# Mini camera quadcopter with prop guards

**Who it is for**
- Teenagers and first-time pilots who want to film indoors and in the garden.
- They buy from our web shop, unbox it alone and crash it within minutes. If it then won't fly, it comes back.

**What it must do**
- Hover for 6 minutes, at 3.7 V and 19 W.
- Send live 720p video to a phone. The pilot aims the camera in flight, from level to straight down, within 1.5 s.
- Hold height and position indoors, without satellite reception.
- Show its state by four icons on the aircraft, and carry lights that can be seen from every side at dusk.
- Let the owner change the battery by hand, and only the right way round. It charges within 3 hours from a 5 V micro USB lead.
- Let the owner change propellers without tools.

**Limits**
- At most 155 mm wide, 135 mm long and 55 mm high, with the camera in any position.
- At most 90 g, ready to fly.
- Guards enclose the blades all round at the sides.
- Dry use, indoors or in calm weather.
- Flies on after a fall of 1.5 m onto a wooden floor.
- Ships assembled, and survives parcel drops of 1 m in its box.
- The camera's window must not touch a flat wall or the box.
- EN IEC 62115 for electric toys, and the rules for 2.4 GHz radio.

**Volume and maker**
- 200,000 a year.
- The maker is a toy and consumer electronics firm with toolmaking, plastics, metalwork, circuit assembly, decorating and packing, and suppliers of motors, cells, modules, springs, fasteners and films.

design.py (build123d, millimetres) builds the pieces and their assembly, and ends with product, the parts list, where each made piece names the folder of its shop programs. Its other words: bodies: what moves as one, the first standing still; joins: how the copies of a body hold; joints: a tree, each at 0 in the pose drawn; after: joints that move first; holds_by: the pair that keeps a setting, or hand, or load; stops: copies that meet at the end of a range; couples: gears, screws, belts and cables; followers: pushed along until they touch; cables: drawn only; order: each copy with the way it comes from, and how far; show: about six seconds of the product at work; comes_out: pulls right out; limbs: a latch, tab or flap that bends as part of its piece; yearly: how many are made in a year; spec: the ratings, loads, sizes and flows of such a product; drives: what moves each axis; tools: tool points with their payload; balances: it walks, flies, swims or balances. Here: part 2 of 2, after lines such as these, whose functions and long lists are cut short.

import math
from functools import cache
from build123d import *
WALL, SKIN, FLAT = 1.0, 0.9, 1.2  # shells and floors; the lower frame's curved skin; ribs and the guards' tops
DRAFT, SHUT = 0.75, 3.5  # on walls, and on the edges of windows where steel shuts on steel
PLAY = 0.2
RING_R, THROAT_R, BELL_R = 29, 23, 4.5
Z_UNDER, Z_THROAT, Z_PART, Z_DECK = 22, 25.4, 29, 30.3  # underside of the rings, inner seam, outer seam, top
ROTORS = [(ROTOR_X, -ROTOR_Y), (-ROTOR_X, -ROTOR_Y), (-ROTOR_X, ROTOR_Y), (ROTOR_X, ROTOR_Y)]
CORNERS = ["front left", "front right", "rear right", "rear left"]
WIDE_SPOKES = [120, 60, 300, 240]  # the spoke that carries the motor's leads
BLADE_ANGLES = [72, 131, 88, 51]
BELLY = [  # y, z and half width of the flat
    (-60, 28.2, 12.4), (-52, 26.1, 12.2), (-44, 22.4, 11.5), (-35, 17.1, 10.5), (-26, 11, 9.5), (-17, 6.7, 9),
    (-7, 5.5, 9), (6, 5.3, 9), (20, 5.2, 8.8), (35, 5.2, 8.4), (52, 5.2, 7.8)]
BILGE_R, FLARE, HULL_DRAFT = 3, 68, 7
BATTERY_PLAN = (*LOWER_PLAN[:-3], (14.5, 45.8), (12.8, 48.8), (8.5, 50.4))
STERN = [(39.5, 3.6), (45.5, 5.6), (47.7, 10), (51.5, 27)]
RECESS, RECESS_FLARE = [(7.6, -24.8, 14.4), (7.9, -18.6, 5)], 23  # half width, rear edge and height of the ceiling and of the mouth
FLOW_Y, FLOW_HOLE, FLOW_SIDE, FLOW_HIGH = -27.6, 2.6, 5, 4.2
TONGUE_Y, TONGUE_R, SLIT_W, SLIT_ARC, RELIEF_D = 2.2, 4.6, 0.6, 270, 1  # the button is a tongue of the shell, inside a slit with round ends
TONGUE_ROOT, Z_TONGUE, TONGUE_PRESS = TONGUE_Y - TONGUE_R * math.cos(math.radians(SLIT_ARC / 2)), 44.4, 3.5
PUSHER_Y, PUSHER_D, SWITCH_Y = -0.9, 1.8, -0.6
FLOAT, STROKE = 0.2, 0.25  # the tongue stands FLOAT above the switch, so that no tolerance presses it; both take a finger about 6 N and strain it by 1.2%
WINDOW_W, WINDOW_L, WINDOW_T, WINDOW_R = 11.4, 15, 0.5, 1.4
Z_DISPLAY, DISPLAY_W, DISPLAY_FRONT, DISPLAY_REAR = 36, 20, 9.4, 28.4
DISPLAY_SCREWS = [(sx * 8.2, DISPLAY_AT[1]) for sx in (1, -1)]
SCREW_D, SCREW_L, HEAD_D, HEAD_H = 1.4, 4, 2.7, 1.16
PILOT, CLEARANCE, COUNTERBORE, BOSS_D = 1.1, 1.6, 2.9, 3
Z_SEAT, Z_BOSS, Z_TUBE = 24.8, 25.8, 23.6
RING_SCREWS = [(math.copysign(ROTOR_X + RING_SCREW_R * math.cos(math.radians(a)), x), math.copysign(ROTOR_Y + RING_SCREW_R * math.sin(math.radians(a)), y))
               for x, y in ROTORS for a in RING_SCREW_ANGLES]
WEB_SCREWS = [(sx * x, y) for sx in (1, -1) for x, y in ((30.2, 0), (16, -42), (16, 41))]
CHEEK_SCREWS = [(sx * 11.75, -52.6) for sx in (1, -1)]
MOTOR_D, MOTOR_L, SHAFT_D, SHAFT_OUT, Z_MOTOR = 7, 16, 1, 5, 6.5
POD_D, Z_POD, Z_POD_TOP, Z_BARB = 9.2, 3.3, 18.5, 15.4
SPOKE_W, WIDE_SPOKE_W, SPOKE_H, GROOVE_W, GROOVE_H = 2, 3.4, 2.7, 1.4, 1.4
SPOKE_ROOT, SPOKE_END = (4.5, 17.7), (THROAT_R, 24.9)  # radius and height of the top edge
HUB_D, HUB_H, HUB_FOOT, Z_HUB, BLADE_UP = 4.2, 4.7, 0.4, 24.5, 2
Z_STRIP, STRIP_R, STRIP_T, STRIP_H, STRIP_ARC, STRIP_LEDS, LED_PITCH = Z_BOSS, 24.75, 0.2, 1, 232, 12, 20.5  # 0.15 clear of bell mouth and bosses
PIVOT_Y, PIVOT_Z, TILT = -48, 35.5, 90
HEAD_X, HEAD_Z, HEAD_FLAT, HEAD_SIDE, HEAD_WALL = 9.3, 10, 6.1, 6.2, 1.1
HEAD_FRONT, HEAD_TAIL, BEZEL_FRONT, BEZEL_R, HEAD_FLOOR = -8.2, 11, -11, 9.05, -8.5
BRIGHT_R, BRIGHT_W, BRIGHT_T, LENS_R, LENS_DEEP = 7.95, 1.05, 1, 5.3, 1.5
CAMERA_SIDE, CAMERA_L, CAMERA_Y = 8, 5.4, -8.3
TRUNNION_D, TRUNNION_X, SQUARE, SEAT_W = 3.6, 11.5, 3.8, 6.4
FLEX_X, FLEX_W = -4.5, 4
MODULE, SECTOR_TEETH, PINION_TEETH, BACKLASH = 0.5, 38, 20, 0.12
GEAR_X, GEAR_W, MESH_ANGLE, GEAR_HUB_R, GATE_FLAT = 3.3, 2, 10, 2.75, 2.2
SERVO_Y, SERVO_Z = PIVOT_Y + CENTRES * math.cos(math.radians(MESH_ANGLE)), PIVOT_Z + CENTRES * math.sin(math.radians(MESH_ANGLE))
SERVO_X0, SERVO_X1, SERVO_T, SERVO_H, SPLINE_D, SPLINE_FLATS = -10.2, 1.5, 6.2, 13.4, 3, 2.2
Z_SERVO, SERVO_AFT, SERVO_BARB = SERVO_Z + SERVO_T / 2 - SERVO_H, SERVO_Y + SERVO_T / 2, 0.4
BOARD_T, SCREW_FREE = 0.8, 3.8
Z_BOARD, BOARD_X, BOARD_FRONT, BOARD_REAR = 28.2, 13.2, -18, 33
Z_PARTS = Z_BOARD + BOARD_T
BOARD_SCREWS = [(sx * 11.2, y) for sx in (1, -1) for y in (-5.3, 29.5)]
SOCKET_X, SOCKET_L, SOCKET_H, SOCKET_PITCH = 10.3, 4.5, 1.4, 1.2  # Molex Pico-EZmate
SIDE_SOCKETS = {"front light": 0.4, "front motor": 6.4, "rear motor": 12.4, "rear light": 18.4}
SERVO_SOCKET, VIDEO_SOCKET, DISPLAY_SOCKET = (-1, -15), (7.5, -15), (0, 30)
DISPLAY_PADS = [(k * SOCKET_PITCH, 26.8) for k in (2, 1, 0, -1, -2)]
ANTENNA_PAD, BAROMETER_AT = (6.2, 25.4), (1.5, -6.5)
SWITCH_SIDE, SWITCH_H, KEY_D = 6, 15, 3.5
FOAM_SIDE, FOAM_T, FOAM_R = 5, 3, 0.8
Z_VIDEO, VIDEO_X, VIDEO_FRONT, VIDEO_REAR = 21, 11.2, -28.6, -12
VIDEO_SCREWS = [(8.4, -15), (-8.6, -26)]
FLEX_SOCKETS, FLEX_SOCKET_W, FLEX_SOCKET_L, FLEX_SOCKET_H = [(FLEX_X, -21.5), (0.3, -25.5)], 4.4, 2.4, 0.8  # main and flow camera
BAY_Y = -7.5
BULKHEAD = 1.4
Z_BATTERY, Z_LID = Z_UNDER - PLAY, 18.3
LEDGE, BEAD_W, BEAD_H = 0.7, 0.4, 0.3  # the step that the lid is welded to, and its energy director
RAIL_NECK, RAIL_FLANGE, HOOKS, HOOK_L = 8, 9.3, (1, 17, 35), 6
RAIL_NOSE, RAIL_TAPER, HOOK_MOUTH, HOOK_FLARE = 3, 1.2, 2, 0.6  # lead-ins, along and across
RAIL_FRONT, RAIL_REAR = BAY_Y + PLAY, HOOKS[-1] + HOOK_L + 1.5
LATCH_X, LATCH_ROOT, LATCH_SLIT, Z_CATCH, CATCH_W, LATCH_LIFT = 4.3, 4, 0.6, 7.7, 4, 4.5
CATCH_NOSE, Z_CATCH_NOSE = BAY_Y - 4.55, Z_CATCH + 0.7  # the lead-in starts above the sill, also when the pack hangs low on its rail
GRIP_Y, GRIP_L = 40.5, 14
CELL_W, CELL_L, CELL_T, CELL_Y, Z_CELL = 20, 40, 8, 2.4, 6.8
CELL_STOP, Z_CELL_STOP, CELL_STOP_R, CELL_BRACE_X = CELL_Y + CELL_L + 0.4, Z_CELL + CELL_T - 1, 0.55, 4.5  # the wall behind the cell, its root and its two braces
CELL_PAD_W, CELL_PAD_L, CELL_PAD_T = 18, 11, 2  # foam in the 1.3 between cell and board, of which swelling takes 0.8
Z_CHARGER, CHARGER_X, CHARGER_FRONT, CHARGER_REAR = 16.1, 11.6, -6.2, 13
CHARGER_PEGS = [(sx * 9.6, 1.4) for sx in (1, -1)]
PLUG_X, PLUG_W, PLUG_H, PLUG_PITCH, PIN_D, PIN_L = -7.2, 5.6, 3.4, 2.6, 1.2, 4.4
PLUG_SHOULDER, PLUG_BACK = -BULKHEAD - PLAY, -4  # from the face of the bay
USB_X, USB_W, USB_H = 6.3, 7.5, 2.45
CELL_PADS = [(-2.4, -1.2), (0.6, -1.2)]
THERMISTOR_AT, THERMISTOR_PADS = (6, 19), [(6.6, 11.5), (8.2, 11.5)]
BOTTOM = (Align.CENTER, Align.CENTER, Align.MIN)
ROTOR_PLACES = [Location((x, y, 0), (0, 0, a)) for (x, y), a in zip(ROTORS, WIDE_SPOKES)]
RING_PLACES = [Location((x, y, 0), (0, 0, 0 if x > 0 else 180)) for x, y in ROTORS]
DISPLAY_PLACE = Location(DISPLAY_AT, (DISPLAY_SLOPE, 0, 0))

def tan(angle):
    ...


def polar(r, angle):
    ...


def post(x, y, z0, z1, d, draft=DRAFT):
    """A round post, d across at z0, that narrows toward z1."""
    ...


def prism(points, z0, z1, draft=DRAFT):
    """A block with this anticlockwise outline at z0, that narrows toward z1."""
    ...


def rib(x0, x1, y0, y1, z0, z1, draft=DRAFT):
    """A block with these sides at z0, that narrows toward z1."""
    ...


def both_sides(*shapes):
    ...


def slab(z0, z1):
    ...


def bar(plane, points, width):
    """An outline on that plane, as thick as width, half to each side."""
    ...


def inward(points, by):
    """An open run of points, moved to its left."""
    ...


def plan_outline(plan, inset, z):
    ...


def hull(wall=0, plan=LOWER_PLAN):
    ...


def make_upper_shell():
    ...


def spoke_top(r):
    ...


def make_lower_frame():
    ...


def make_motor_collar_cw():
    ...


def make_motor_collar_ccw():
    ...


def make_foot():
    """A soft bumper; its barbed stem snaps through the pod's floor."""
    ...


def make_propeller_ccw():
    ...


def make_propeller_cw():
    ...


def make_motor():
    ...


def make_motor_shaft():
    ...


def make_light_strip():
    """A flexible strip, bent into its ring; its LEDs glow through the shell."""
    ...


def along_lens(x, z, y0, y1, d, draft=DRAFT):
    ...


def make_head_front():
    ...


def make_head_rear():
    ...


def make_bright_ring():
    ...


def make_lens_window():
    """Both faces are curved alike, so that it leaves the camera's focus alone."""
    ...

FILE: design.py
def camera_module(side, length):
    """The lens's face is on z = 0."""
    with BuildPart() as module:
        Cylinder(0.36 * side, length, align=BOTTOM)
        add(rib(-side / 2, side / 2, -side / 2, side / 2, 0.25 * length, length, 0))
        Cone(0.2 * side, 0.1 * side, 0.4, align=BOTTOM, mode=Mode.SUBTRACT)
    return module.part


def make_main_camera():
    return camera_module(CAMERA_SIDE, CAMERA_L)


def make_flow_camera():
    return camera_module(FLOW_SIDE, FLOW_HIGH)


def teeth(count, angles):
    """Involute teeth of 20 degrees at these angles, each with the root after it."""
    pitch = MODULE * count / 2
    base, root, tip = pitch * math.cos(math.radians(20)), pitch - 1.25 * MODULE, pitch + MODULE
    involute = lambda r: math.sqrt((r / base) ** 2 - 1) - math.acos(base / r)
    half = lambda r: math.degrees((math.pi * MODULE - BACKLASH) / (4 * pitch) + involute(pitch) - involute(max(r, base)))
    radii, edges = (root, pitch - 0.5 * MODULE, pitch, pitch + 0.5 * MODULE, tip), []
    for a in angles:
        up, down = ([polar(r, a + side * half(r)) for r in radii] for side in (-1, 1))
        edges += [Edge.make_spline([Vector(p) for p in up]), Edge.make_line(up[-1], down[-1]), Edge.make_spline([Vector(p) for p in down[::-1]]),
                  Edge.make_three_point_arc(down[0], polar(root - 0.05, a + 180 / count), polar(root, a + 360 / count - half(root)))]
    return edges


def make_tilt_sector():
    """Sector and axle in one. Both trunnions are the axle's ends, so that a bump on the lens bends no wall of the head. z is the tilt axis, x points aft and y up."""
    edges = teeth(SECTOR_TEETH, [MESH_ANGLE + k * 360 / SECTOR_TEETH for k in range(-10, 2)])[:-1]
    shoulder = HEAD_X - HEAD_WALL - 0.1
    with BuildPart() as sector:
        with BuildSketch(Plane.XY.offset(GEAR_X)):
            with BuildLine():
                add(edges)
                Polyline(edges[-1] @ 1, (0.9, 2), (0.9, -2), edges[0] @ 0)
            make_face()
            Circle(GEAR_HUB_R)
            with Locations((-GATE_FLAT, 0)):  # the gate's vestige stays clear of the camera
                Rectangle(1, 2 * GEAR_HUB_R, align=(Align.MAX, Align.CENTER), mode=Mode.SUBTRACT)
        extrude(amount=GEAR_W)
        add(rib(-SQUARE / 2, SQUARE / 2, -SQUARE / 2, SQUARE / 2, GEAR_X + GEAR_W, HEAD_X, 0))
        add(post(0, 0, -shoulder, GEAR_X, TRUNNION_D, -0.55))
        add([post(0, 0, start, end, TRUNNION_D, 0) for start, end in ((HEAD_X, TRUNNION_X), (-shoulder, -TRUNNION_X))])
        chamfer([sector.edges().sort_by(Axis.Z)[k] for k in (0, -1)], 0.25)
        add([rib(-0.65, 0.65, 0.1 - GEAR_HUB_R, GEAR_HUB_R - 0.1, GEAR_X + GEAR_W / 2, end, 0.55) for end in (shoulder, -shoulder)])  # these ribs end at both side walls of the head
    return sector.part


def spline_section(extra=0):
    with BuildSketch() as section:
        Circle((SPLINE_D + extra) / 2)
        Rectangle(SPLINE_FLATS + extra, 2 * SPLINE_D, mode=Mode.INTERSECT)
    return section.sketch


def make_tilt_pinion():
    with BuildPart() as pinion:
        with BuildSketch():
            with BuildLine():
                add(teeth(PINION_TEETH, [MESH_ANGLE + 180 + (k + 0.5) * 360 / PINION_TEETH for k in range(PINION_TEETH)]))
            make_face()
            add(spline_section(-0.06), mode=Mode.SUBTRACT)
        extrude(amount=GEAR_W)
        chamfer(pinion.faces().sort_by(Axis.Z)[0].inner_wires()[0].edges(), 0.25)
        add(post(*polar(2.9, MESH_ANGLE + 180), 0, GEAR_W, 1.2, 0), mode=Mode.SUBTRACT)  # timing hole
    return pinion.part


def make_tilt_servo():
    """z is the output's axis, x points aft and y up."""
    with BuildPart() as case:
        add(rib(-SERVO_T / 2, SERVO_T / 2, SERVO_T / 2 - SERVO_H, SERVO_T / 2, SERVO_X0, SERVO_X1, 0))
        chamfer(case.edges().filter_by(Axis.Z), 0.3)
        add(post(0, 0, SERVO_X1, GEAR_X - 0.3, SERVO_T - 0.4, 0))
        add(post(0, 0, SERVO_X1 - 2, GEAR_X, SPLINE_D + 0.06, 0), mode=Mode.SUBTRACT)
    return case.part


def make_tilt_servo_output():
    with BuildPart() as output:
        add(post(0, 0, SERVO_X1 - 1.95, GEAR_X, SPLINE_D, 0))
        extrude(Pos(Z=GEAR_X) * spline_section(), amount=GEAR_W + 0.2)
        chamfer(output.edges().group_by(Axis.Z)[-1], 0.2)
    return output.part


# Switch, display and boards

def make_switch():
    with BuildPart() as body:
        Box(SWITCH_SIDE, SWITCH_SIDE, 3.5, align=BOTTOM)
        add(post(0, 0, 1 - STROKE, 4, KEY_D + 0.06, 0), mode=Mode.SUBTRACT)
    return body.part


def make_switch_key():
    with BuildPart() as key:
        add([post(0, 0, 1, 4, KEY_D, 0), post(0, 0, 4, SWITCH_H, KEY_D, 1)])
    return key.part


def make_display_window():
    with BuildPart() as window:
        with BuildSketch():
            RectangleRounded(WINDOW_W, WINDOW_L, WINDOW_R)
        extrude(amount=WINDOW_T)
    return window.part


def board(half_width, front, rear, holes, hole=CLEARANCE):
    with BuildPart() as plate:
        with BuildSketch():
            with Locations((0, (front + rear) / 2)):
                RectangleRounded(2 * half_width, rear - front, 1)
            with Locations(*holes):
                Circle(hole / 2, mode=Mode.SUBTRACT)
        extrude(amount=BOARD_T)
    return plate.part


def make_flight_board():
    return board(BOARD_X, BOARD_FRONT, BOARD_REAR, BOARD_SCREWS)


def make_display_board():
    return board(DISPLAY_W / 2, DISPLAY_FRONT, DISPLAY_REAR, DISPLAY_SCREWS)


def make_charge_board():
    return board(CHARGER_X, CHARGER_FRONT, CHARGER_REAR, CHARGER_PEGS)


def make_video_board():
    """The cameras' sockets face up. Shield and heat sink hang in the belly, where air enters under the head: 14 cm2 in all, which 1 W warms by 40 to 50 K."""
    y0, y1, shield = VIDEO_REAR - 9, VIDEO_REAR - 0.5, -1.6
    with BuildPart() as module:
        add(board(VIDEO_X, VIDEO_FRONT, VIDEO_REAR, VIDEO_SCREWS))
        add([rib(-5.5, 5.5, y0, y1, 0, shield, 0), rib(-6.2, 6.2, y0, y1, shield, shield - 0.4, 0)])
        add([rib(x - 0.2, x + 0.2, y0, y1, shield, shield - 7.4, 0) for x in (-6, -2, 2, 6)])
        with Locations(*((x, y, BOARD_T) for x, y in FLEX_SOCKETS)):
            Box(FLEX_SOCKET_W, FLEX_SOCKET_L, FLEX_SOCKET_H, align=BOTTOM)
            with Locations((0, 0, 0.2)):
                Box(FLEX_SOCKET_W - 1, FLEX_SOCKET_L - 1, FLEX_SOCKET_H, align=BOTTOM, mode=Mode.SUBTRACT)
        add(rib(5, 8.2, -27, -24.5, BOARD_T, BOARD_T + 0.8, 0))
    return module.part


def make_flex_plug():
    """The stiffened end of a camera's flex, which a finger presses down; z = 0 is the top of its socket."""
    with BuildPart() as end:
        Box(FLEX_SOCKET_W, FLEX_SOCKET_L + 0.6, 0.4, align=BOTTOM)
        Box(FLEX_SOCKET_W - 0.96, FLEX_SOCKET_L - 0.96, FLEX_SOCKET_H - 0.25, align=(Align.CENTER, Align.CENTER, Align.MAX))
    return end.part


def socket(pins):
    """Its wires leave toward -y."""
    half = SOCKET_PITCH * pins / 2
    with BuildPart() as housing:
        Box(2 * half + 1.8, SOCKET_L, SOCKET_H, align=BOTTOM)
        add([rib(-half - 0.32, half + 0.32, -1.72, 1.62, 0.25, 2, 0), rib(-half, half, -3, 0, 0.25, 2, 0)], mode=Mode.SUBTRACT)
    return housing.part


def plug(pins):
    """Its shoulders key it in the socket."""
    half = SOCKET_PITCH * pins / 2
    with BuildPart() as housing:
        add([rib(-half - 0.34, half + 0.34, -1.7, 1.6, 0.25, SOCKET_H + 0.15, 0), rib(-half + 0.02, half - 0.02, -SOCKET_L / 2, 0, 0.25, SOCKET_H + 0.15, 0)])
    return housing.part


def pad(width, length, thickness):
    with BuildPart() as foam:
        with BuildSketch():
            RectangleRounded(width, length, FOAM_R)
        extrude(amount=thickness)
    return foam.part


def make_foam_pad():
    """Shields the barometer from draughts."""
    return pad(FOAM_SIDE, FOAM_SIDE, FOAM_T)


def make_cell_pad():
    """Squeezed by 35%, it holds the cell down and keeps the charge board off the pouch."""
    return pad(CELL_PAD_W, CELL_PAD_L, CELL_PAD_T)


def make_screw():
    with BuildPart() as screw:
        with BuildSketch(Plane.XZ):
            Polygon((0, -SCREW_L), (PILOT / 2, -SCREW_L), (SCREW_D / 2, 0.15 - SCREW_L), (SCREW_D / 2, 0), (HEAD_D / 2, 0), (HEAD_D / 2, 0.67), (0.95, HEAD_H), (0, HEAD_H), align=None)
        revolve(axis=Axis.Z)
        add([rib(-w, w, -l, l, HEAD_H + 0.1, 0.5, 0) for w, l in ((0.7, 0.15), (0.15, 0.7))], mode=Mode.SUBTRACT)
    return screw.part


# Battery

@cache
def battery_body(wall=0):
    with BuildPart() as body:
        add(hull(wall, BATTERY_PLAN))
        add(rib(-30, 30, BAY_Y + PLAY + wall, 70, Z_BATTERY + wall, 0, 0.55), mode=Mode.INTERSECT)
        with BuildSketch(Plane.YZ):
            with BuildLine():
                tail = Spline(*inward(STERN, wall))
                Polyline(tail @ 1, (60, STERN[-1][1]), (60, 0), ((tail @ 0).X, 0), tail @ 0)
            make_face()
        extrude(amount=30, both=True, mode=Mode.SUBTRACT)
    return body.solid()


def latch_outline(top):
    """The line round the latch, from below the belly up to top."""
    with BuildPart() as line:
        with BuildSketch(Plane.XY.offset(4)):
            for inset, mode in ((0, Mode.ADD), (LATCH_SLIT, Mode.SUBTRACT)):
                with Locations((0, LATCH_ROOT - inset)):
                    RectangleRounded(2 * (LATCH_X + LATCH_SLIT - inset), 20, 1.6 - inset, align=(Align.CENTER, Align.MAX), mode=mode)
        extrude(amount=top - 4)
    return line.solid() & rib(-10, 10, BAY_Y - 1, 10, 0, 10, 0)


def latch_slits():
    """Both sides of that line go through."""
    return both_sides(latch_outline(Z_CATCH - 0.6) & rib(LATCH_X - 0.4, 10, -20, 10, 0, 10, 0))


def tray_notch():
    """The front wall steps down for the frame's hooks, for each socket and for the latch."""
    hook, latch = RAIL_FLANGE + 3.3, LATCH_X + LATCH_SLIT
    rise = lambda x, z0, z1: [(x, z0), (x + (z1 - z0) * tan(SHUT), z1)]
    side = lambda edge, sill: [*rise(latch, Z_CATCH - 1.1, sill), *rise(edge, sill, Z_LID), *rise(hook, Z_LID, 25)]
    usb, power = side(USB_X + USB_W / 2 + 0.15, Z_CHARGER - USB_H - 0.15), side(PLUG_W / 2 - PLUG_X + 0.15, Z_CHARGER - PLUG_H - 0.15)
    return bar(Plane.XZ.offset(-BAY_Y - 0.5), [*usb, *((-x, z) for x, z in power[::-1])], 3)


def ledge_outline(inset, z):
    """The inside of the tray at the lid's height, drawn in by inset."""
    return plan_outline(BATTERY_PLAN, WALL + (Z_PART - Z_LID) * tan(HULL_DRAFT) + inset, z)


def weld_bead():
    """The energy director, as moulded; the weld melts it into the lid."""
    flank = lambda side: Solid.make_loft([ledge_outline(LEDGE / 2 + 0.05 + side * half, z) for half, z in ((BEAD_W / 2, Z_LID), (0.02, Z_LID + BEAD_H))], ruled=True)
    return (flank(-1) - flank(1)) & rib(-20, 20, BAY_Y + 2.5, 60, 0, 25, 0)


def latch_wall():
    """It rises with the latch, and shuts the pack behind it."""
    y, lift, floor = CHARGER_FRONT + 0.1, 0.7, BELLY[7][1] + 0.7
    wall = rib(-LATCH_X + 0.02, LATCH_X - 0.02, y, y + 1.15, floor, Z_CHARGER - lift, 0.55)
    return wall - rib(USB_X - USB_W / 2 - PLAY, 10, y - 1, y + 3, Z_CHARGER - USB_H - lift - 0.1, 20, -0.55)

def make_battery_tray():
    front, floor = BAY_Y + PLAY, BELLY[7][1]
    with BuildPart() as room:
        add([slab(Z_LID, 30), Solid.make_loft([ledge_outline(LEDGE + (Z_LID - z) * tan(DRAFT), z) for z in (3, Z_LID)], ruled=True)])
        add(battery_body(WALL), mode=Mode.INTERSECT)
        add(rib(-20, 20, CELL_STOP, CELL_STOP + WALL, Z_CELL_STOP, 3, -0.55), mode=Mode.SUBTRACT)  # braced against the tail, it stops the cell before its leads are taut
        fillet(room.edges(Select.NEW).filter_by(lambda e: e.center().Z < Z_CELL_STOP - 0.1), CELL_STOP_R)
        add([rib(x - WALL / 2, x + WALL / 2, CELL_STOP + WALL / 2, 60, Z_CELL_STOP, 3, -0.55) for x in (CELL_BRACE_X, -CELL_BRACE_X)], mode=Mode.SUBTRACT)
        for sx in (1, -1):  # ribs that hold the cell and carry the board and the lid
            for y, x, z in ((CELL_Y - 0.8, 8.4, Z_CHARGER), (11, CELL_W / 2 + 0.3, Z_CHARGER), (24, CELL_W / 2 + 0.3, Z_LID), (38, CELL_W / 2 + 0.3, Z_LID)):
                add(rib(sx * x, sx * 20, y - 0.5, y + 0.5, z, 3, -0.55), mode=Mode.SUBTRACT)
                if z < Z_LID:
                    add(rib(sx * (CHARGER_X + 0.2), sx * 20, y - 0.46, y + 0.46, Z_LID, z - 0.5, -0.55), mode=Mode.SUBTRACT)
        add([rib(-15, 15, y - 1, y + 1, Z_CELL, 3, 0) for y in (16, 32)], mode=Mode.SUBTRACT)
    with BuildPart() as tray:
        add(battery_body())
        add(rib(-GRIP_L / 2, GRIP_L / 2, GRIP_Y - 1, GRIP_Y + 1, floor + 0.5, floor - 0.7, 25))  # finger ridge
        add([rib(-3, 3, y - 0.7, y + 0.7, floor + 0.6, floor - 0.3, 20) for y in (-4.4, -2, 0.4)])  # ribs on the latch
        add(room.part, mode=Mode.SUBTRACT)
        add(bar(Plane.YZ, [(-4, floor + 0.7), (-4, floor + 0.95), (LATCH_ROOT - 1, floor + 1.45), (LATCH_ROOT + 3, floor + 1.45), (LATCH_ROOT + 3, floor + 0.7)],
                2 * LATCH_X - 0.6))  # the latch thickens toward its root, and so bends evenly
        add([tray_notch(), *latch_slits()], mode=Mode.SUBTRACT)
        add(latch_outline(floor + 0.25) & rib(-10, 10, LATCH_ROOT - 1.5, 10, 0, 10, 0), mode=Mode.SUBTRACT)
        catch, arm = BAY_Y - BULKHEAD - 0.3, Z_CATCH + 0.1  # the barb drops 0.6 behind the bulkhead; its lead-in is 28 degrees
        add(bar(Plane.YZ, [(front + 1, arm + 1.4), (CATCH_NOSE, arm + 1.4), (CATCH_NOSE, Z_CATCH_NOSE), (catch - 0.4, arm - 0.7), (catch, arm - 0.7), (catch, arm), (front + 1, arm)], CATCH_W - 0.2))
        add(rib(-CATCH_W / 2, CATCH_W / 2, front + 0.17, front + 1.9, floor + 0.7, arm + 1.4, 0.55))
        add([latch_wall(), weld_bead()])
    return tray.part


def rail_plan(half, inset=0):
    """The rail seen from above, with its tapered nose."""
    side = [(half - RAIL_TAPER, RAIL_FRONT + inset), (half, RAIL_FRONT + RAIL_NOSE), (half, RAIL_REAR - inset)]
    return [*side, *((-x, y) for x, y in side[::-1])]


def make_battery_lid():
    """Its rail slides in the frame's hooks."""
    top, under, board_top = Z_LID + WALL, Z_BATTERY - WALL, Z_CHARGER + BOARD_T
    mouth = Pos(Z=-Z_LID) * section(battery_body(WALL + 0.05), Plane.XY.offset(Z_LID))
    left, right, apron = USB_X + USB_W / 2, PLUG_X - PLUG_W / 2, CHARGER_FRONT - 0.05
    with BuildPart() as lid:
        with BuildSketch(Plane.XY.offset(Z_LID)):
            add(mouth)
            with Locations((0, RAIL_FRONT)):
                Rectangle(2 * (RAIL_FLANGE + 3.15), 3, align=(Align.CENTER, Align.MIN))
        extrude(amount=WALL, dir=(0, 0, 1))
        add(prism(rail_plan(RAIL_NECK), top, Z_BATTERY, 0))
        ramp = bar(Plane.YZ, [(RAIL_FRONT - 1, under), (RAIL_FRONT + RAIL_NOSE, under), (RAIL_FRONT - 1, under + HOOK_FLARE)], 30)
        add(prism(rail_plan(RAIL_FLANGE), under, Z_BATTERY, 0) - ramp)
        add(prism(rail_plan(RAIL_NECK - WALL, WALL + 0.05), Z_LID - 1, under + 0.05), mode=Mode.SUBTRACT)
        add(rib(right, left, RAIL_FRONT, apron, Z_LID, Z_CHARGER + 0.05, 0))  # the apron shuts the front, over the sockets and between them
        add(rib(right + PLUG_W + 0.1, left - USB_W - 0.1, RAIL_FRONT, apron, Z_CHARGER + 0.05, Z_CHARGER - 2, 0.55))
        add([post(x, y, Z_LID, board_top, BOSS_D, 0) for x, y in CHARGER_PEGS])
        add([post(x, y, board_top, Z_CHARGER + 0.05, CLEARANCE - 0.15, 0) for x, y in CHARGER_PEGS])
    return lid.part


def make_cell():
    with BuildPart() as pouch:
        Box(CELL_W, CELL_L, CELL_T, align=(Align.CENTER, Align.MIN, Align.MIN))
        fillet(pouch.edges().filter_by(Axis.Y), 2.5)
        fillet(pouch.faces().sort_by(Axis.Y)[-1].edges(), 1.5)
    return pouch.part


def make_thermistor():
    with BuildPart() as film:
        Box(1.8, 4, 0.5, align=BOTTOM)
    return film.part


def battery_pins(d, y0, y1):
    return [along_lens(sx * PLUG_PITCH / 2, -PLUG_H / 2, y0, y1, d, 0) for sx in (1, -1)]


def make_battery_plug():
    """It hangs from the flight board. y = 0 is the face of the bay, z = 0 the top of its nose. A rib of the frame takes the push of the battery, the bulkhead its pull."""
    half = PLUG_W / 2
    with BuildPart() as body:
        add([rib(-half, half, PLUG_SHOULDER, 0, 0, -PLUG_H, 0), rib(-half - 0.7, half + 0.7, PLUG_BACK, PLUG_SHOULDER, 0, -PLUG_H, 0)])
        chamfer(body.faces().sort_by(Axis.Z)[0].edges(), 0.3)
        add(rib(-half, half, PLUG_BACK, PLUG_SHOULDER, 0, Z_BOARD - Z_CHARGER, 0))
        add(battery_pins(PIN_D, 0, PIN_L))
        chamfer(body.edges().group_by(Axis.Y)[-1], 0.3)
    return body.part


def make_battery_socket():
    """Its funnels catch the pins 0.6 off."""
    with BuildPart() as body:
        add(rib(-PLUG_W / 2, PLUG_W / 2, 0.35, 5.95, 0, -PLUG_H, 0))
        add(battery_pins(PIN_D + 0.04, 0, PIN_L + 0.6), mode=Mode.SUBTRACT)
        chamfer(body.edges().filter_by(GeomType.CIRCLE).group_by(Axis.Y)[0], 0.35)
    return body.part


def make_usb_socket():
    """Micro-B: the mouth is 6.9 x 1.85."""
    with BuildPart() as shell:
        add(rib(-USB_W / 2, USB_W / 2, 0.5, 5.5, 0, -USB_H, 0))
        add(rib(-3.45, 3.45, 0, 4.2, -0.3, -2.15, 0), mode=Mode.SUBTRACT)
        add(rib(-2.5, 2.5, 1.4, 4.3, -1.2, -1.8, 0))
    return shell.part


# Where things stand

PIVOT = Pos(0, PIVOT_Y, PIVOT_Z)
ALONG_X, LOOKING_AHEAD = Plane.YZ.location, Rot(X=90)
SERVO_PLACE = Pos(0, SERVO_Y, SERVO_Z) * ALONG_X
Z_FLEX = Z_VIDEO + BOARD_T + FLEX_SOCKET_H
SOCKETS_2 = [Location((sx * SOCKET_X, y, Z_PARTS), (0, 0, sx * 90)) for sx in (1, -1) for y in SIDE_SOCKETS.values()]
SOCKETS_3 = [Pos(*at, Z_PARTS) for at in (SERVO_SOCKET, VIDEO_SOCKET)]
SOCKET_5 = Location((*DISPLAY_SOCKET, Z_PARTS), (0, 0, 180))
SCREWS_UP = [*((x, y, Z_SEAT) for x, y in RING_SCREWS + WEB_SCREWS), *((x, y, Z_PART - WALL) for x, y in CHEEK_SCREWS), *((x, y, Z_DISPLAY) for x, y in DISPLAY_SCREWS)]
SCREWS_DOWN = [*((x, y, Z_PARTS) for x, y in BOARD_SCREWS), *((x, y, Z_VIDEO + BOARD_T) for x, y in VIDEO_SCREWS)]
PROP_PLACES = [Location((x, y, Z_HUB), (0, 0, a)) for (x, y), a in zip(ROTORS, BLADE_ANGLES)]
MOTOR_PLACES = [Pos(x, y, Z_MOTOR) for x, y in ROTORS]

if __name__ == "__main__":
    motor, shaft, foot, strip, screw = make_motor(), make_motor_shaft(), make_foot(), make_light_strip(), make_screw()
    collar_cw, collar_ccw = make_motor_collar_cw(), make_motor_collar_ccw()
    prop_cw, prop_ccw, flex_plug = make_propeller_cw(), make_propeller_ccw(), make_flex_plug()
    sockets, plugs = ({pins: make(pins) for pins in (2, 3, 5)} for make in (socket, plug))
    assembly = Compound(children=[
        make_lower_frame(),  # Lower frame-1
        make_upper_shell(),  # Upper shell-1
        *[place * motor for place in MOTOR_PLACES[0::2]],  # Motor CW
        *[place * motor for place in MOTOR_PLACES[1::2]],  # Motor CCW
        *[place * shaft for place in MOTOR_PLACES[0::2]],  # Motor shaft CW
        *[place * shaft for place in MOTOR_PLACES[1::2]],  # Motor shaft CCW
        *[place * prop_cw for place in PROP_PLACES[0::2]],  # Propeller CW
        *[place * prop_ccw for place in PROP_PLACES[1::2]],  # Propeller CCW
        *[place * Pos(Z=Z_POD_TOP) * collar_cw for place in ROTOR_PLACES[0::2]],  # Motor collar CW
        *[place * Pos(Z=Z_POD_TOP) * collar_ccw for place in ROTOR_PLACES[1::2]],  # Motor collar CCW
        *[place * foot for place in ROTOR_PLACES],  # Foot
        *[place * Pos(Z=Z_STRIP) * strip for place in RING_PLACES],  # Light strip
        PIVOT * make_head_front(),  # Head front-1
        PIVOT * make_head_rear(),  # Head rear-1
        PIVOT * Pos(Y=BEZEL_FRONT + BRIGHT_T) * LOOKING_AHEAD * make_bright_ring(),  # Bright ring-1
        PIVOT * Pos(Y=BEZEL_FRONT + LENS_DEEP) * LOOKING_AHEAD * make_lens_window(),  # Lens window-1
        PIVOT * Pos(Y=CAMERA_Y) * Rot(X=-90) * make_main_camera(),  # Main camera-1
        PIVOT * ALONG_X * make_tilt_sector(),  # Tilt sector-1
        SERVO_PLACE * Pos(Z=GEAR_X) * make_tilt_pinion(),  # Tilt pinion-1
        SERVO_PLACE * make_tilt_servo(),  # Tilt servo-1
        SERVO_PLACE * make_tilt_servo_output(),  # Tilt servo output-1
        Pos(0, FLOW_Y, RECESS[0][2] + WALL) * make_flow_camera(),  # Flow camera-1
        Pos(Z=Z_VIDEO) * make_video_board(),  # Video board-1
        *[Pos(*at, Z_FLEX) * flex_plug for at in FLEX_SOCKETS],  # Flex plug
        Pos(Z=Z_BOARD) * make_flight_board(),  # Flight board-1
        *[place * sockets[2] for place in SOCKETS_2],  # Socket 2 way
        *[place * plugs[2] for place in SOCKETS_2],  # Plug 2 way
        *[place * sockets[3] for place in SOCKETS_3],  # Socket 3 way
        *[place * plugs[3] for place in SOCKETS_3],  # Plug 3 way
        SOCKET_5 * sockets[5],  # Socket 5 way-1
        SOCKET_5 * plugs[5],  # Plug 5 way-1
        Pos(*BAROMETER_AT, Z_PARTS) * make_foam_pad(),  # Foam pad-1
        Pos(0, SWITCH_Y, Z_PARTS) * make_switch(),  # Power switch-1
        Pos(0, SWITCH_Y, Z_PARTS) * make_switch_key(),  # Power switch key-1
        Pos(Z=Z_DISPLAY) * make_display_board(),  # Display board-1
        DISPLAY_PLACE * Pos(Z=-WINDOW_T) * make_display_window(),  # Display window-1
        Pos(PLUG_X, BAY_Y, Z_CHARGER) * make_battery_plug(),  # Battery plug-1
        make_battery_tray(),  # Battery tray-1
        make_battery_lid(),  # Battery lid-1
        Pos(0, CELL_Y, Z_CELL) * make_cell(),  # Cell-1
        Pos(0, CELL_Y + 0.3 + CELL_PAD_L / 2, Z_CELL + CELL_T) * make_cell_pad(),  # Cell pad-1
        Pos(*THERMISTOR_AT, Z_CELL + CELL_T) * make_thermistor(),  # Thermistor-1
        Pos(Z=Z_CHARGER) * make_charge_board(),  # Charge board-1
        Pos(PLUG_X, BAY_Y, Z_CHARGER) * make_battery_socket(),  # Battery socket-1
        Pos(USB_X, BAY_Y, Z_CHARGER) * make_usb_socket(),  # USB socket-1
        *[Location(at, (180, 0, 0)) * screw for at in SCREWS_UP],  # Screw
        *[Pos(*at) * screw for at in SCREWS_DOWN],  # Screw
    ])


# Leads

UP, DOWN, AHEAD, AFT = (0, 0, 1), (0, 0, -1), (0, -1, 0), (0, 1, 0)
Z_WIRES, PLUG_FACE = Z_PARTS + 0.9, SOCKET_X + SOCKET_L / 2
COLOURS = ["red", "black", "white", "yellow", "blue"]


def lead(d, colour, *way, body="frame"):
    """way: points with their directions."""
    return {"d": d, "finish": f"{colour} plastic", "through": [[body, list(at), list(to)] for at, to in way]}


def into_side_socket(sx, name, wire):
    y = SIDE_SOCKETS[name] + wire * SOCKET_PITCH / 2
    return [((sx * (PLUG_FACE + 0.8), y, Z_WIRES), (-sx, 0, 0)), ((sx * PLUG_FACE, y, Z_WIRES), (-sx, 0, 0))]


def motor_lead(k, wire):
    """Under the can, up the pod's channel, along the spoke's groove and through the web."""
    (x, y), place = ROTORS[k], ROTOR_PLACES[k]
    sx, side = math.copysign(1, x), -math.copysign(0.3, x) * wire
    rise = (SPOKE_END[0] - SPOKE_ROOT[0], 0, SPOKE_END[1] - SPOKE_ROOT[1])
    groove = lambda r: spoke_top(r) - SPOKE_H + GROOVE_H / 2
    turn = [(3.45 - polar(1.65, a)[0], Z_MOTOR - polar(1.65, a)[1], (polar(1, a)[1], 0, -polar(1, a)[0])) for a in range(0, 181, 45)]
    local = [*turn, (5.1, Z_BARB - 1.2, UP), (6.6, groove(6.6), rise), (THROAT_R, groove(THROAT_R), rise),
             (THROAT_R + 2.5, groove(THROAT_R + 2.5), rise)]
    way = [((place * Pos(r, side, z)).position, Vector(to).rotate(Axis.Z, WIDE_SPOKES[k]).normalized()) for r, z, to in local]
    way.append(((sx * 21, 2 + 0.4 * wire, 26), (-sx, 0.9, 0.4)) if y < 0 else ((sx * 20.5, 6 + 0.4 * wire, 24.8), (-sx, 0.9, 0.4)))
    colour = (("red", "blue"), ("white", "black"))[k % 2][sx * wire > 0]
    return lead(0.5, colour, *way, *into_side_socket(sx, "front motor" if y < 0 else "rear motor", wire))


def light_lead(k, wire):
    x, y = ROTORS[k]
    sx, sy, z = math.copysign(1, x), math.copysign(1, y), Z_STRIP + STRIP_H / 2 + 0.3 * wire
    (out, along), (u, v) = polar(STRIP_R - STRIP_T / 2, STRIP_ARC / 2), polar(1, STRIP_ARC / 2 + 90)
    way = [((x + sx * out, y - sy * along, z), (sx * u, -sy * v, 0))]
    way.append(((sx * 21, -5, z + 1), (-sx, 0.7, 0.25)) if y < 0 else ((sx * 19, 12.2, z + 1.4), (-sx, 1.2, 0.3)))
    return lead(0.4, COLOURS[sx * wire > 0], *way, *into_side_socket(sx, "front light" if y < 0 else "rear light", wire))


def servo_lead(k):
    across, (x, y) = (k - 1) * SOCKET_PITCH, SERVO_SOCKET
    return lead(0.5, COLOURS[k], ((-4 + across / 2, SERVO_Y + SERVO_T / 2, Z_SERVO + 1.5), AFT), ((x + across, y - SOCKET_L / 2, Z_WIRES), AFT))


def video_lead(k):
    x, y = VIDEO_SOCKET[0] + (k - 1) * SOCKET_PITCH, VIDEO_SOCKET[1] - SOCKET_L / 2
    return lead(0.5, COLOURS[k], ((x, y - 5, Z_VIDEO + BOARD_T), UP), ((x, y - 5, Z_WIRES - 4), UP), ((x, y - 1, Z_WIRES), AFT), ((x, y, Z_WIRES), AFT))


def display_lead(k):
    """Folded, and long enough to be plugged with the upper shell lifted."""
    (x, pad), y, bend = DISPLAY_PADS[k], DISPLAY_SOCKET[1] + SOCKET_L / 2, 1.6
    way = [(y, Z_WIRES, AFT), (39, Z_WIRES, AFT), (39 + bend, Z_WIRES + bend, UP), (39, Z_WIRES + 2 * bend, AHEAD), (27, Z_DISPLAY - 2.8 * bend, AHEAD), (17, Z_DISPLAY - 3 * bend, AHEAD),
           (17 - bend, Z_DISPLAY - 2 * bend, UP), (17, Z_DISPLAY - bend, AFT), (pad - bend, Z_DISPLAY - bend, AFT), (pad, Z_DISPLAY, UP)]
    return lead(0.4, COLOURS[k], *(((x, along, z), to) for along, z, to in way))


def cell_lead(k):
    x, y = CELL_PADS[k]
    arc = [(*polar(CELL_Y - y, a), *polar(1, a - 90)) for a in (270, 225, 180)]
    return lead(1.2, COLOURS[k], *(((x, CELL_Y + u, Z_CHARGER + v), (0, du, dv)) for u, v, du, dv in arc), body="battery")


def thermistor_lead(k):
    (x, y), top = THERMISTOR_PADS[k], Z_CHARGER + BOARD_T
    end = (THERMISTOR_AT[0] + k - 0.5, THERMISTOR_AT[1] - 2, Z_CELL + CELL_T + 0.25)
    return lead(0.2, "yellow", ((x, y, top + 0.1), AFT), ((x, y + 2.5, top + 0.2), AFT), (end, AFT), body="battery")


# The camera's flex wraps 17 mm round the head as that tilts down; the fold over the video board gives 27.
GAP_Y = (PIVOT_Y + HEAD_Z + SERVO_Y - SERVO_T / 2) / 2  # between head and servo
FOLD_Y, Z_FOLD, Z_LOOP = -19.5, Z_FLEX + 0.2, Z_SERVO - 1.3
PLUG_FRONTS = [y - FLEX_SOCKET_L / 2 - 0.3 for _, y in FLEX_SOCKETS]
on_head = [(PIVOT_Y + CAMERA_Y + CAMERA_L, PIVOT_Z + 3.3, AFT), (PIVOT_Y + 1, PIVOT_Z + 3.3, AFT), (GAP_Y - 2.5, PIVOT_Z + 0.4, AFT), (GAP_Y - 0.7, PIVOT_Z + 0.4, AFT), (GAP_Y, PIVOT_Z - 0.3, DOWN)]
on_frame = [(GAP_Y, Z_LOOP + 1.5, DOWN), (GAP_Y + 1.5, Z_LOOP, AFT), (FOLD_Y, Z_LOOP, AFT), (FOLD_Y + 1, Z_LOOP - 1, DOWN), (FOLD_Y, Z_LOOP - 2, AHEAD), (VIDEO_FRONT, Z_LOOP - 2, AHEAD),
            (VIDEO_FRONT - 0.8, Z_FOLD + 0.8, DOWN), (VIDEO_FRONT, Z_FOLD, AFT), (PLUG_FRONTS[0], Z_FOLD, AFT)]
camera_flex = {"d": 0.15, "finish": "#b06a18 plastic", "through": [[body, [FLEX_X, y, z], to] for body, way in (("head", on_head), ("frame", on_frame)) for y, z, to in way]}
flow_flex = lead(0.15, "#b06a18", *(((FLEX_SOCKETS[1][0], y, z), to) for y, z, to in (
    (FLOW_Y - FLOW_SIDE / 2, Z_FOLD - 3.4, AHEAD), (FLOW_Y - FLOW_SIDE / 2 - 1.7, Z_FOLD - 1.7, UP), (FLOW_Y - FLOW_SIDE / 2, Z_FOLD, AFT), (PLUG_FRONTS[1], Z_FOLD, AFT))))
radio_antenna = lead(0.5, "white", ((*ANTENNA_PAD, Z_BOARD), DOWN), ((ANTENNA_PAD[0], ANTENNA_PAD[1] + 3, Z_BOARD - 3), AFT), ((6, 40, 25), AFT), ((1, 45, 25), (-1, 0, 0)), ((-6, 45, 25), (-1, 0, 0)))
wifi_antenna = lead(0.5, "grey", ((-8.5, -21, Z_VIDEO + BOARD_T), UP), ((-8.5, -21, 36), UP), ((-8, -15, 42), AFT), ((-8, -5, 42), AFT))

rotor_motors = [f"{('CW', 'CCW')[k % 2]}-{k // 2 + 1}" for k in range(4)]
copies = lambda name, count, first=1: [f"{name}-{k}" for k in range(first, first + count)]
shell_screws = copies("Screw", len(SCREWS_UP) - 2)
display_screws, board_screws, video_screws = copies("Screw", 2, len(SCREWS_UP) - 1), copies("Screw", 4, len(SCREWS_UP) + 1), copies("Screw", 2, len(SCREWS_UP) + 5)
connectors = [f"{pins} way-{k + 1}" for pins, count in ((2, len(SOCKETS_2)), (3, len(SOCKETS_3)), (5, 1)) for k in range(count)]
head = ["Head front-1", "Head rear-1", "Bright ring-1", "Lens window-1", "Main camera-1", "Tilt sector-1"]
battery = ["Battery tray-1", "Battery lid-1", "Cell-1", "Cell pad-1", "Thermistor-1", "Charge board-1", "Battery socket-1", "USB socket-1"]
WHITE, BLACK = "#e2e2e2 plastic", "#2a2a2c plastic"
LIGHT, DARK = "#b4b6ba plastic", "#58585a plastic"  # clockwise and anticlockwise: each propeller matches the cap of its motor
MOTOR = "716 coreless motor 3.7 V 2 A 48000 rpm, {}"
SERVO = "micro servo 1.7 g, without lugs, 3.7 V 0.2 A, 180 degrees, 5 mN m"
SWITCH = f"tactile switch {SWITCH_SIDE} x {SWITCH_SIDE} x {SWITCH_H}, surface mount, 1.6 N"


def made(folder, material, finish):
    return {"folder": folder, "material": material, "finish": finish}


def bought(name, material, finish, grams):
    return {"bought": name, "material": material, "finish": finish, "grams": grams}


def put(names, way=UP, travel=30):
    return {"put": [names] if isinstance(names, str) else names, "from": list(way), "travel": travel}


product = {
    "name": "Mini camera quadcopter",
    "yearly": 200000,
    "pieces": {
        "Lower frame": made("lower_frame", "ABS", WHITE),
        "Upper shell": made("upper_shell", "ABS", WHITE),
        "Motor collar CW": made("motor_collar_cw", "ABS", LIGHT),
        "Motor collar CCW": made("motor_collar_ccw", "ABS", DARK),
        "Foot": made("foot", "TPE", "#d8d8d8 plastic"),
        "Propeller CW": made("propeller_cw", "PP", LIGHT),
        "Propeller CCW": made("propeller_ccw", "PP", DARK),
        "Head front": made("head_front", "ABS", BLACK),
        "Head rear": made("head_rear", "ABS", BLACK),
        "Bright ring": made("bright_ring", "ABS", "chrome"),
        "Lens window": made("lens_window", "acrylic", "clear"),
        "Tilt sector": made("tilt_sector", "acetal (POM)", BLACK),
        "Tilt pinion": made("tilt_pinion", "PA6", BLACK),
        "Display window": made("display_window", "PET", "#0c0c0e plastic"),  # smoked film, dark until the icons behind it light
        "Foam pad": made("foam_pad", "foam", "black foam"),
        "Cell pad": made("cell_pad", "foam", "black foam"),
        "Battery tray": made("battery_tray", "ABS", WHITE),
        "Battery lid": made("battery_lid", "ABS", WHITE),
        "Flight board": made("flight_board", "FR4", "green"),
        "Display board": made("display_board", "FR4", "black"),
        "Charge board": made("charge_board", "FR4", "green"),
        "Motor CW": bought(MOTOR.format("clockwise"), "steel", "nickel", 2.6),
        "Motor shaft CW": bought(MOTOR.format("clockwise"), "steel", "steel", 0.12),
        "Motor CCW": bought(MOTOR.format("anticlockwise"), "steel", "nickel", 2.6),
        "Motor shaft CCW": bought(MOTOR.format("anticlockwise"), "steel", "steel", 0.12),
        "Tilt servo": bought(SERVO, "ABS", "black plastic", 1.6),
        "Tilt servo output": bought(SERVO, "acetal (POM)", "white plastic", 0.1),
        "Main camera": bought("camera module 720p, 8 x 8, on a flex 4 wide", "ABS", "black plastic", 0.6),
        "Flow camera": bought("optical flow camera module VGA, 5 x 5, on flex", "ABS", "black plastic", 0.2),
        "Video board": bought("WiFi video module 3.7 V 1 W with aluminium heat sink, two camera inputs", "FR4", "#1c4f8a plastic", 2.2),
        "Flex plug": bought("board-to-board plug, 0.35 pitch, on a camera's flex", "PA6", "#b06a18 plastic", 0.02),
        "Light strip": bought("flexible LED strip 1 x 100, 12 blue LEDs, 3.7 V 60 mA", "PET", "#f2efe0 plastic", 0.2),
        "Cell": bought("LiPo pouch cell 802040, 3.7 V 600 mAh 25C, on two 22 AWG leads", "aluminium", "aluminium", 13),
        "Thermistor": bought("film NTC thermistor 10k, on two leads", "PET", "#b06a18 plastic", 0.02),
        "Battery plug": bought("battery plug, 2 pins, 9 A, raised right-angle board mount", "PA6", "white plastic", 0.6),
        "Battery socket": bought("battery socket, 2 pins, 9 A", "PA6", "white plastic", 0.25),
        "USB socket": bought("micro USB B socket, 5 V", "steel", "nickel", 0.2),
        "Power switch": bought(SWITCH, "PA6", "steel", 0.2),
        "Power switch key": bought(SWITCH, "PA6", "black plastic", 0.14),
        **{f"{half} {pins} way": bought(f"Molex Pico-EZmate {half.lower()}, {pins} way, 2.5 A", "PA6", finish, 0.01 * (pins + 1))
           for half, finish in (("Socket", "#d9cfb4 plastic"), ("Plug", "black plastic")) for pins in (2, 3, 5)},
        "Screw": {**bought(f"thread-forming screw for plastics PB {SCREW_D} x {SCREW_L}, pan head, cross recess, blunt end", "steel", "zinc steel", 0.09),
                  "threads": [{"male": True, "d": SCREW_D, "pitch": -0.45, "from": [0, 0, 0], "to": [0, 0, -SCREW_L]}]},
    },
    "bodies": {
        "frame": ["Lower frame-1"],
        **{f"{corner} rotor": [f"Motor shaft {m}", f"Propeller {m}"] for corner, m in zip(CORNERS, rotor_motors)},
        "head": head,
        "pinion": ["Tilt pinion-1", "Tilt servo output-1"],
        "key": ["Power switch key-1"],
        "battery": battery,
    },
    "joins": [
        *([f"Motor {m}", "Lower frame-1", "press"] for m in rotor_motors),  # the crush ribs take the torque, the collar the thrust
        *([f"Propeller {m}", f"Motor shaft {m}", "press"] for m in rotor_motors),
        *([f"Motor collar {m}", "Lower frame-1", "snap"] for m in rotor_motors),
        *([c, "Lower frame-1", "snap"] for c in copies("Foot", 4)),
        *([c, "Lower frame-1", "glue"] for c in [*copies("Light strip", 4), "Flow camera-1"]),  # a dab on each rib and in the pocket
        ["Tilt servo-1", "Lower frame-1", "snap"],
        *([c, "Head front-1", "glue"] for c in ("Head rear-1", "Bright ring-1", "Lens window-1", "Main camera-1")),
        ["Tilt pinion-1", "Tilt servo output-1", "press"],
        *([f"Socket {c}", "Flight board-1", "solder"] for c in connectors),
        *([f"Plug {c}", f"Socket {c}", "press"] for c in connectors),  # a friction lock that comes apart by hand
        *([c, "Video board-1", "press"] for c in copies("Flex plug", 2)),
        *([c, "Flight board-1", "solder"] for c in ("Power switch-1", "Battery plug-1")),
        # Pads and window are self-adhesive, cell and thermistor are taped
        ["Foam pad-1", "Flight board-1", "glue"],
        ["Cell pad-1", "Cell-1", "glue"],
        ["Display window-1", "Upper shell-1", "glue"],
        ["Cell-1", "Battery tray-1", "glue"],
        ["Thermistor-1", "Cell-1", "glue"],
        ["Battery lid-1", "Battery tray-1", "weld"],  # ultrasonic, along the bead on the tray's ledge
        *([c, "Charge board-1", "solder"] for c in ("Battery socket-1", "USB socket-1")),
    ],
    "joints": [
        *({"name": corner, "type": "hinge", "on": "frame", "moves": f"{corner} rotor", "at": [x, y, Z_HUB], "axis": UP} for corner, (x, y) in zip(CORNERS, ROTORS)),
        {"name": "tilt", "type": "hinge", "on": "frame", "moves": "head", "at": [0, PIVOT_Y, PIVOT_Z], "axis": [1, 0, 0], "range": [0, TILT]},  # level to straight down
        {"name": "servo", "type": "hinge", "on": "frame", "moves": "pinion", "at": [GEAR_X, SERVO_Y, SERVO_Z], "axis": [1, 0, 0]},
        {"name": "key", "type": "slide", "on": "frame", "moves": "key", "at": [0, SWITCH_Y, Z_PARTS], "axis": DOWN, "range": [0, STROKE]},
        {"name": "battery", "type": "slide", "on": "frame", "moves": "battery", "at": [0, BAY_Y, Z_LID], "axis": AFT, "range": [0, 50], "comes_out": True, "after": {"latch": LATCH_LIFT},
         "holds_by": ["latch", "Lower frame-1"]},
    ],
    "limbs": [
        {"name": "latch", "of": "Battery tray-1", "box": [[-LATCH_X - 0.2, CATCH_NOSE - 0.2, 4], [LATCH_X + 0.2, LATCH_ROOT - LATCH_SLIT, Z_CHARGER - 0.5]],
         "at": [0, LATCH_ROOT - LATCH_SLIT, 5.9], "axis": [-1, 0, 0], "range": [0, LATCH_LIFT]},
        {"name": "button", "of": "Upper shell-1", "box": [[-TONGUE_R, TONGUE_Y - TONGUE_R, Z_TONGUE - 2], [TONGUE_R, TONGUE_ROOT, Z_TONGUE + 2]],
         "at": [0, TONGUE_ROOT, Z_TONGUE], "axis": [1, 0, 0], "range": [0, TONGUE_PRESS]},
    ],
    "stops": [
        {"joint": "key", "at": STROKE, "between": ["Power switch key-1", "Power switch-1"]},
        {"joint": "latch", "at": LATCH_LIFT, "between": ["latch", "Charge board-1"]},
        {"joint": "battery", "at": 0, "between": ["Battery tray-1", "Lower frame-1"]},
    ],
    "followers": [{"joint": "key", "between": ["Power switch key-1", "button"], "toward": -1}],  # the switch's own dome pushes its key back
    "couples": [{"follows": "servo", "drive": "tilt", "ratio": -SECTOR_TEETH / PINION_TEETH, "between": ["Tilt pinion-1", "Tilt sector-1"]}],
    "drives": [
        *({"joint": corner, "by": [f"Motor {m}", f"Motor shaft {m}"], "rated": 0.0008, "peak": 0.0013, "speed": 48000 * 6} for corner, m in zip(CORNERS, rotor_motors)),
        {"joint": "tilt", "by": ["Tilt servo-1", "Tilt servo output-1"], "rated": 0.003, "peak": 0.0075, "speed": 90},
    ],
    "tools": [{"on": "Lens window-1", "at": [0, PIVOT_Y + BEZEL_FRONT, PIVOT_Z], "payload_kg": 0}],  # the camera is all that it carries
    "balances": True,
    # VBAT, 3.7 V, 5 A hovering and 8.5 A peak: cell > its two leads > protection on the charge board > battery socket > plug on the flight board.
    # 2.8 V, 60 mA: regulator on the flight board, for controller, gyroscope, barometer and radio. The button turns it on and off; off, it cuts every drive.
    # Motors, 2 A peak each: VBAT and one MOSFET each, by two leads to a 2 way plug. No brakes or encoders; the controller reads each motor's back EMF, and cuts all four when one stalls or when the inertial sensor shows that the craft has tipped over.
    # Ring lights, 60 mA each: VBAT and one common MOSFET, by two leads to a 2 way plug.
    # Tilt servo, 0.2 A, with its own driver and potentiometer, and video board, 0.3 A: VAUX (VBAT, switched with the regulator), ground and one signal each, by a 3 way plug.
    # Main and flow camera: by their flexes to the video board. Display: VAUX and four controller pins, by a 5 way plug.
    "cables": [
        *(way(k, wire) for way in (motor_lead, light_lead) for k in range(4) for wire in (-1, 1)),
        *(way(k) for way, wires in ((servo_lead, 3), (video_lead, 3), (display_lead, 5), (cell_lead, 2), (thermistor_lead, 2)) for k in range(wires)),
        camera_flex, flow_flex,
        radio_antenna, wifi_antenna,  # quarter-wave wires with a free end
    ],

    "order": [
        {"put": ["Lower frame-1"]},
        put(copies("Foot", 4), DOWN, 8),
        *(put([f"Motor {m}", f"Motor shaft {m}"]) for m in rotor_motors),
        put([f"Motor collar {m}" for m in rotor_motors]),
        put("Flow camera-1"), put("Video board-1"), put(video_screws), put("Flex plug-2"),
        {"group": "head", "steps": [{"put": ["Head front-1"]}, put("Lens window-1", AHEAD, 8), put("Bright ring-1", AHEAD, 8), put("Main camera-1", AFT, 15),
                                    put("Tilt sector-1", AFT, 15), put("Head rear-1", AFT, 20)]},
        put("@head"), put("Flex plug-1"),
        {"group": "servo", "steps": [{"put": ["Tilt servo-1", "Tilt servo output-1"]}, put("Tilt pinion-1", (1, 0, 0), 8)]},
        put("@servo", (0, *polar(1, MESH_ANGLE))),  # set to its level position, with the timing hole toward the nick in the head
        {"group": "flight board", "steps": [{"put": ["Flight board-1"]}, put([f"Socket {c}" for c in connectors], UP, 8), put(["Power switch-1", "Power switch key-1"], UP, 8),
                                            put("Battery plug-1", DOWN, 8), put("Foam pad-1", UP, 8)]},
        put("@flight board"), put(board_screws), put(copies("Light strip", 4)),
        put([f"Plug {c}" for c in connectors]),  # each comes on its part's leads, and the 5 way plug goes in last, with the top held above the frame
        {"group": "top", "steps": [{"put": ["Upper shell-1"]}, put("Display window-1", UP, 8), put("Display board-1", DOWN), put(display_screws, DOWN)]},
        put("@top"), put(shell_screws, DOWN),
        put([f"Propeller {m}" for m in rotor_motors], UP, 12),
        {"group": "charger", "steps": [{"put": ["Charge board-1"]}, put(["Battery socket-1", "USB socket-1"], DOWN, 8)]},
        {"group": "battery", "steps": [{"put": ["Battery tray-1"]}, put("Cell-1"), put("Cell pad-1"), put("Thermistor-1"), put("@charger"), put("Battery lid-1")]},
        put("@battery", AFT, 65),
    ],
    "show": [
        {"move": {"button": TONGUE_PRESS}, "seconds": 0.3},
        {"move": {"button": 0}, "light": True, "seconds": 0.3},
        *({"move": {"tilt": tilt, **{corner: (-1, 1)[k % 2] * 360 * turns for k, corner in enumerate(CORNERS)}}, "seconds": seconds, "steady": True}
          for tilt, turns, seconds in ((0, 2, 1), (TILT, 9, 2), (TILT, 11, 0.6), (0, 18, 2))),
    ],
    "spec": {"size": [137, 116, 48], "grams": 70, "volts": 3.7, "watts": 19, "run_hours": 0.1},
}
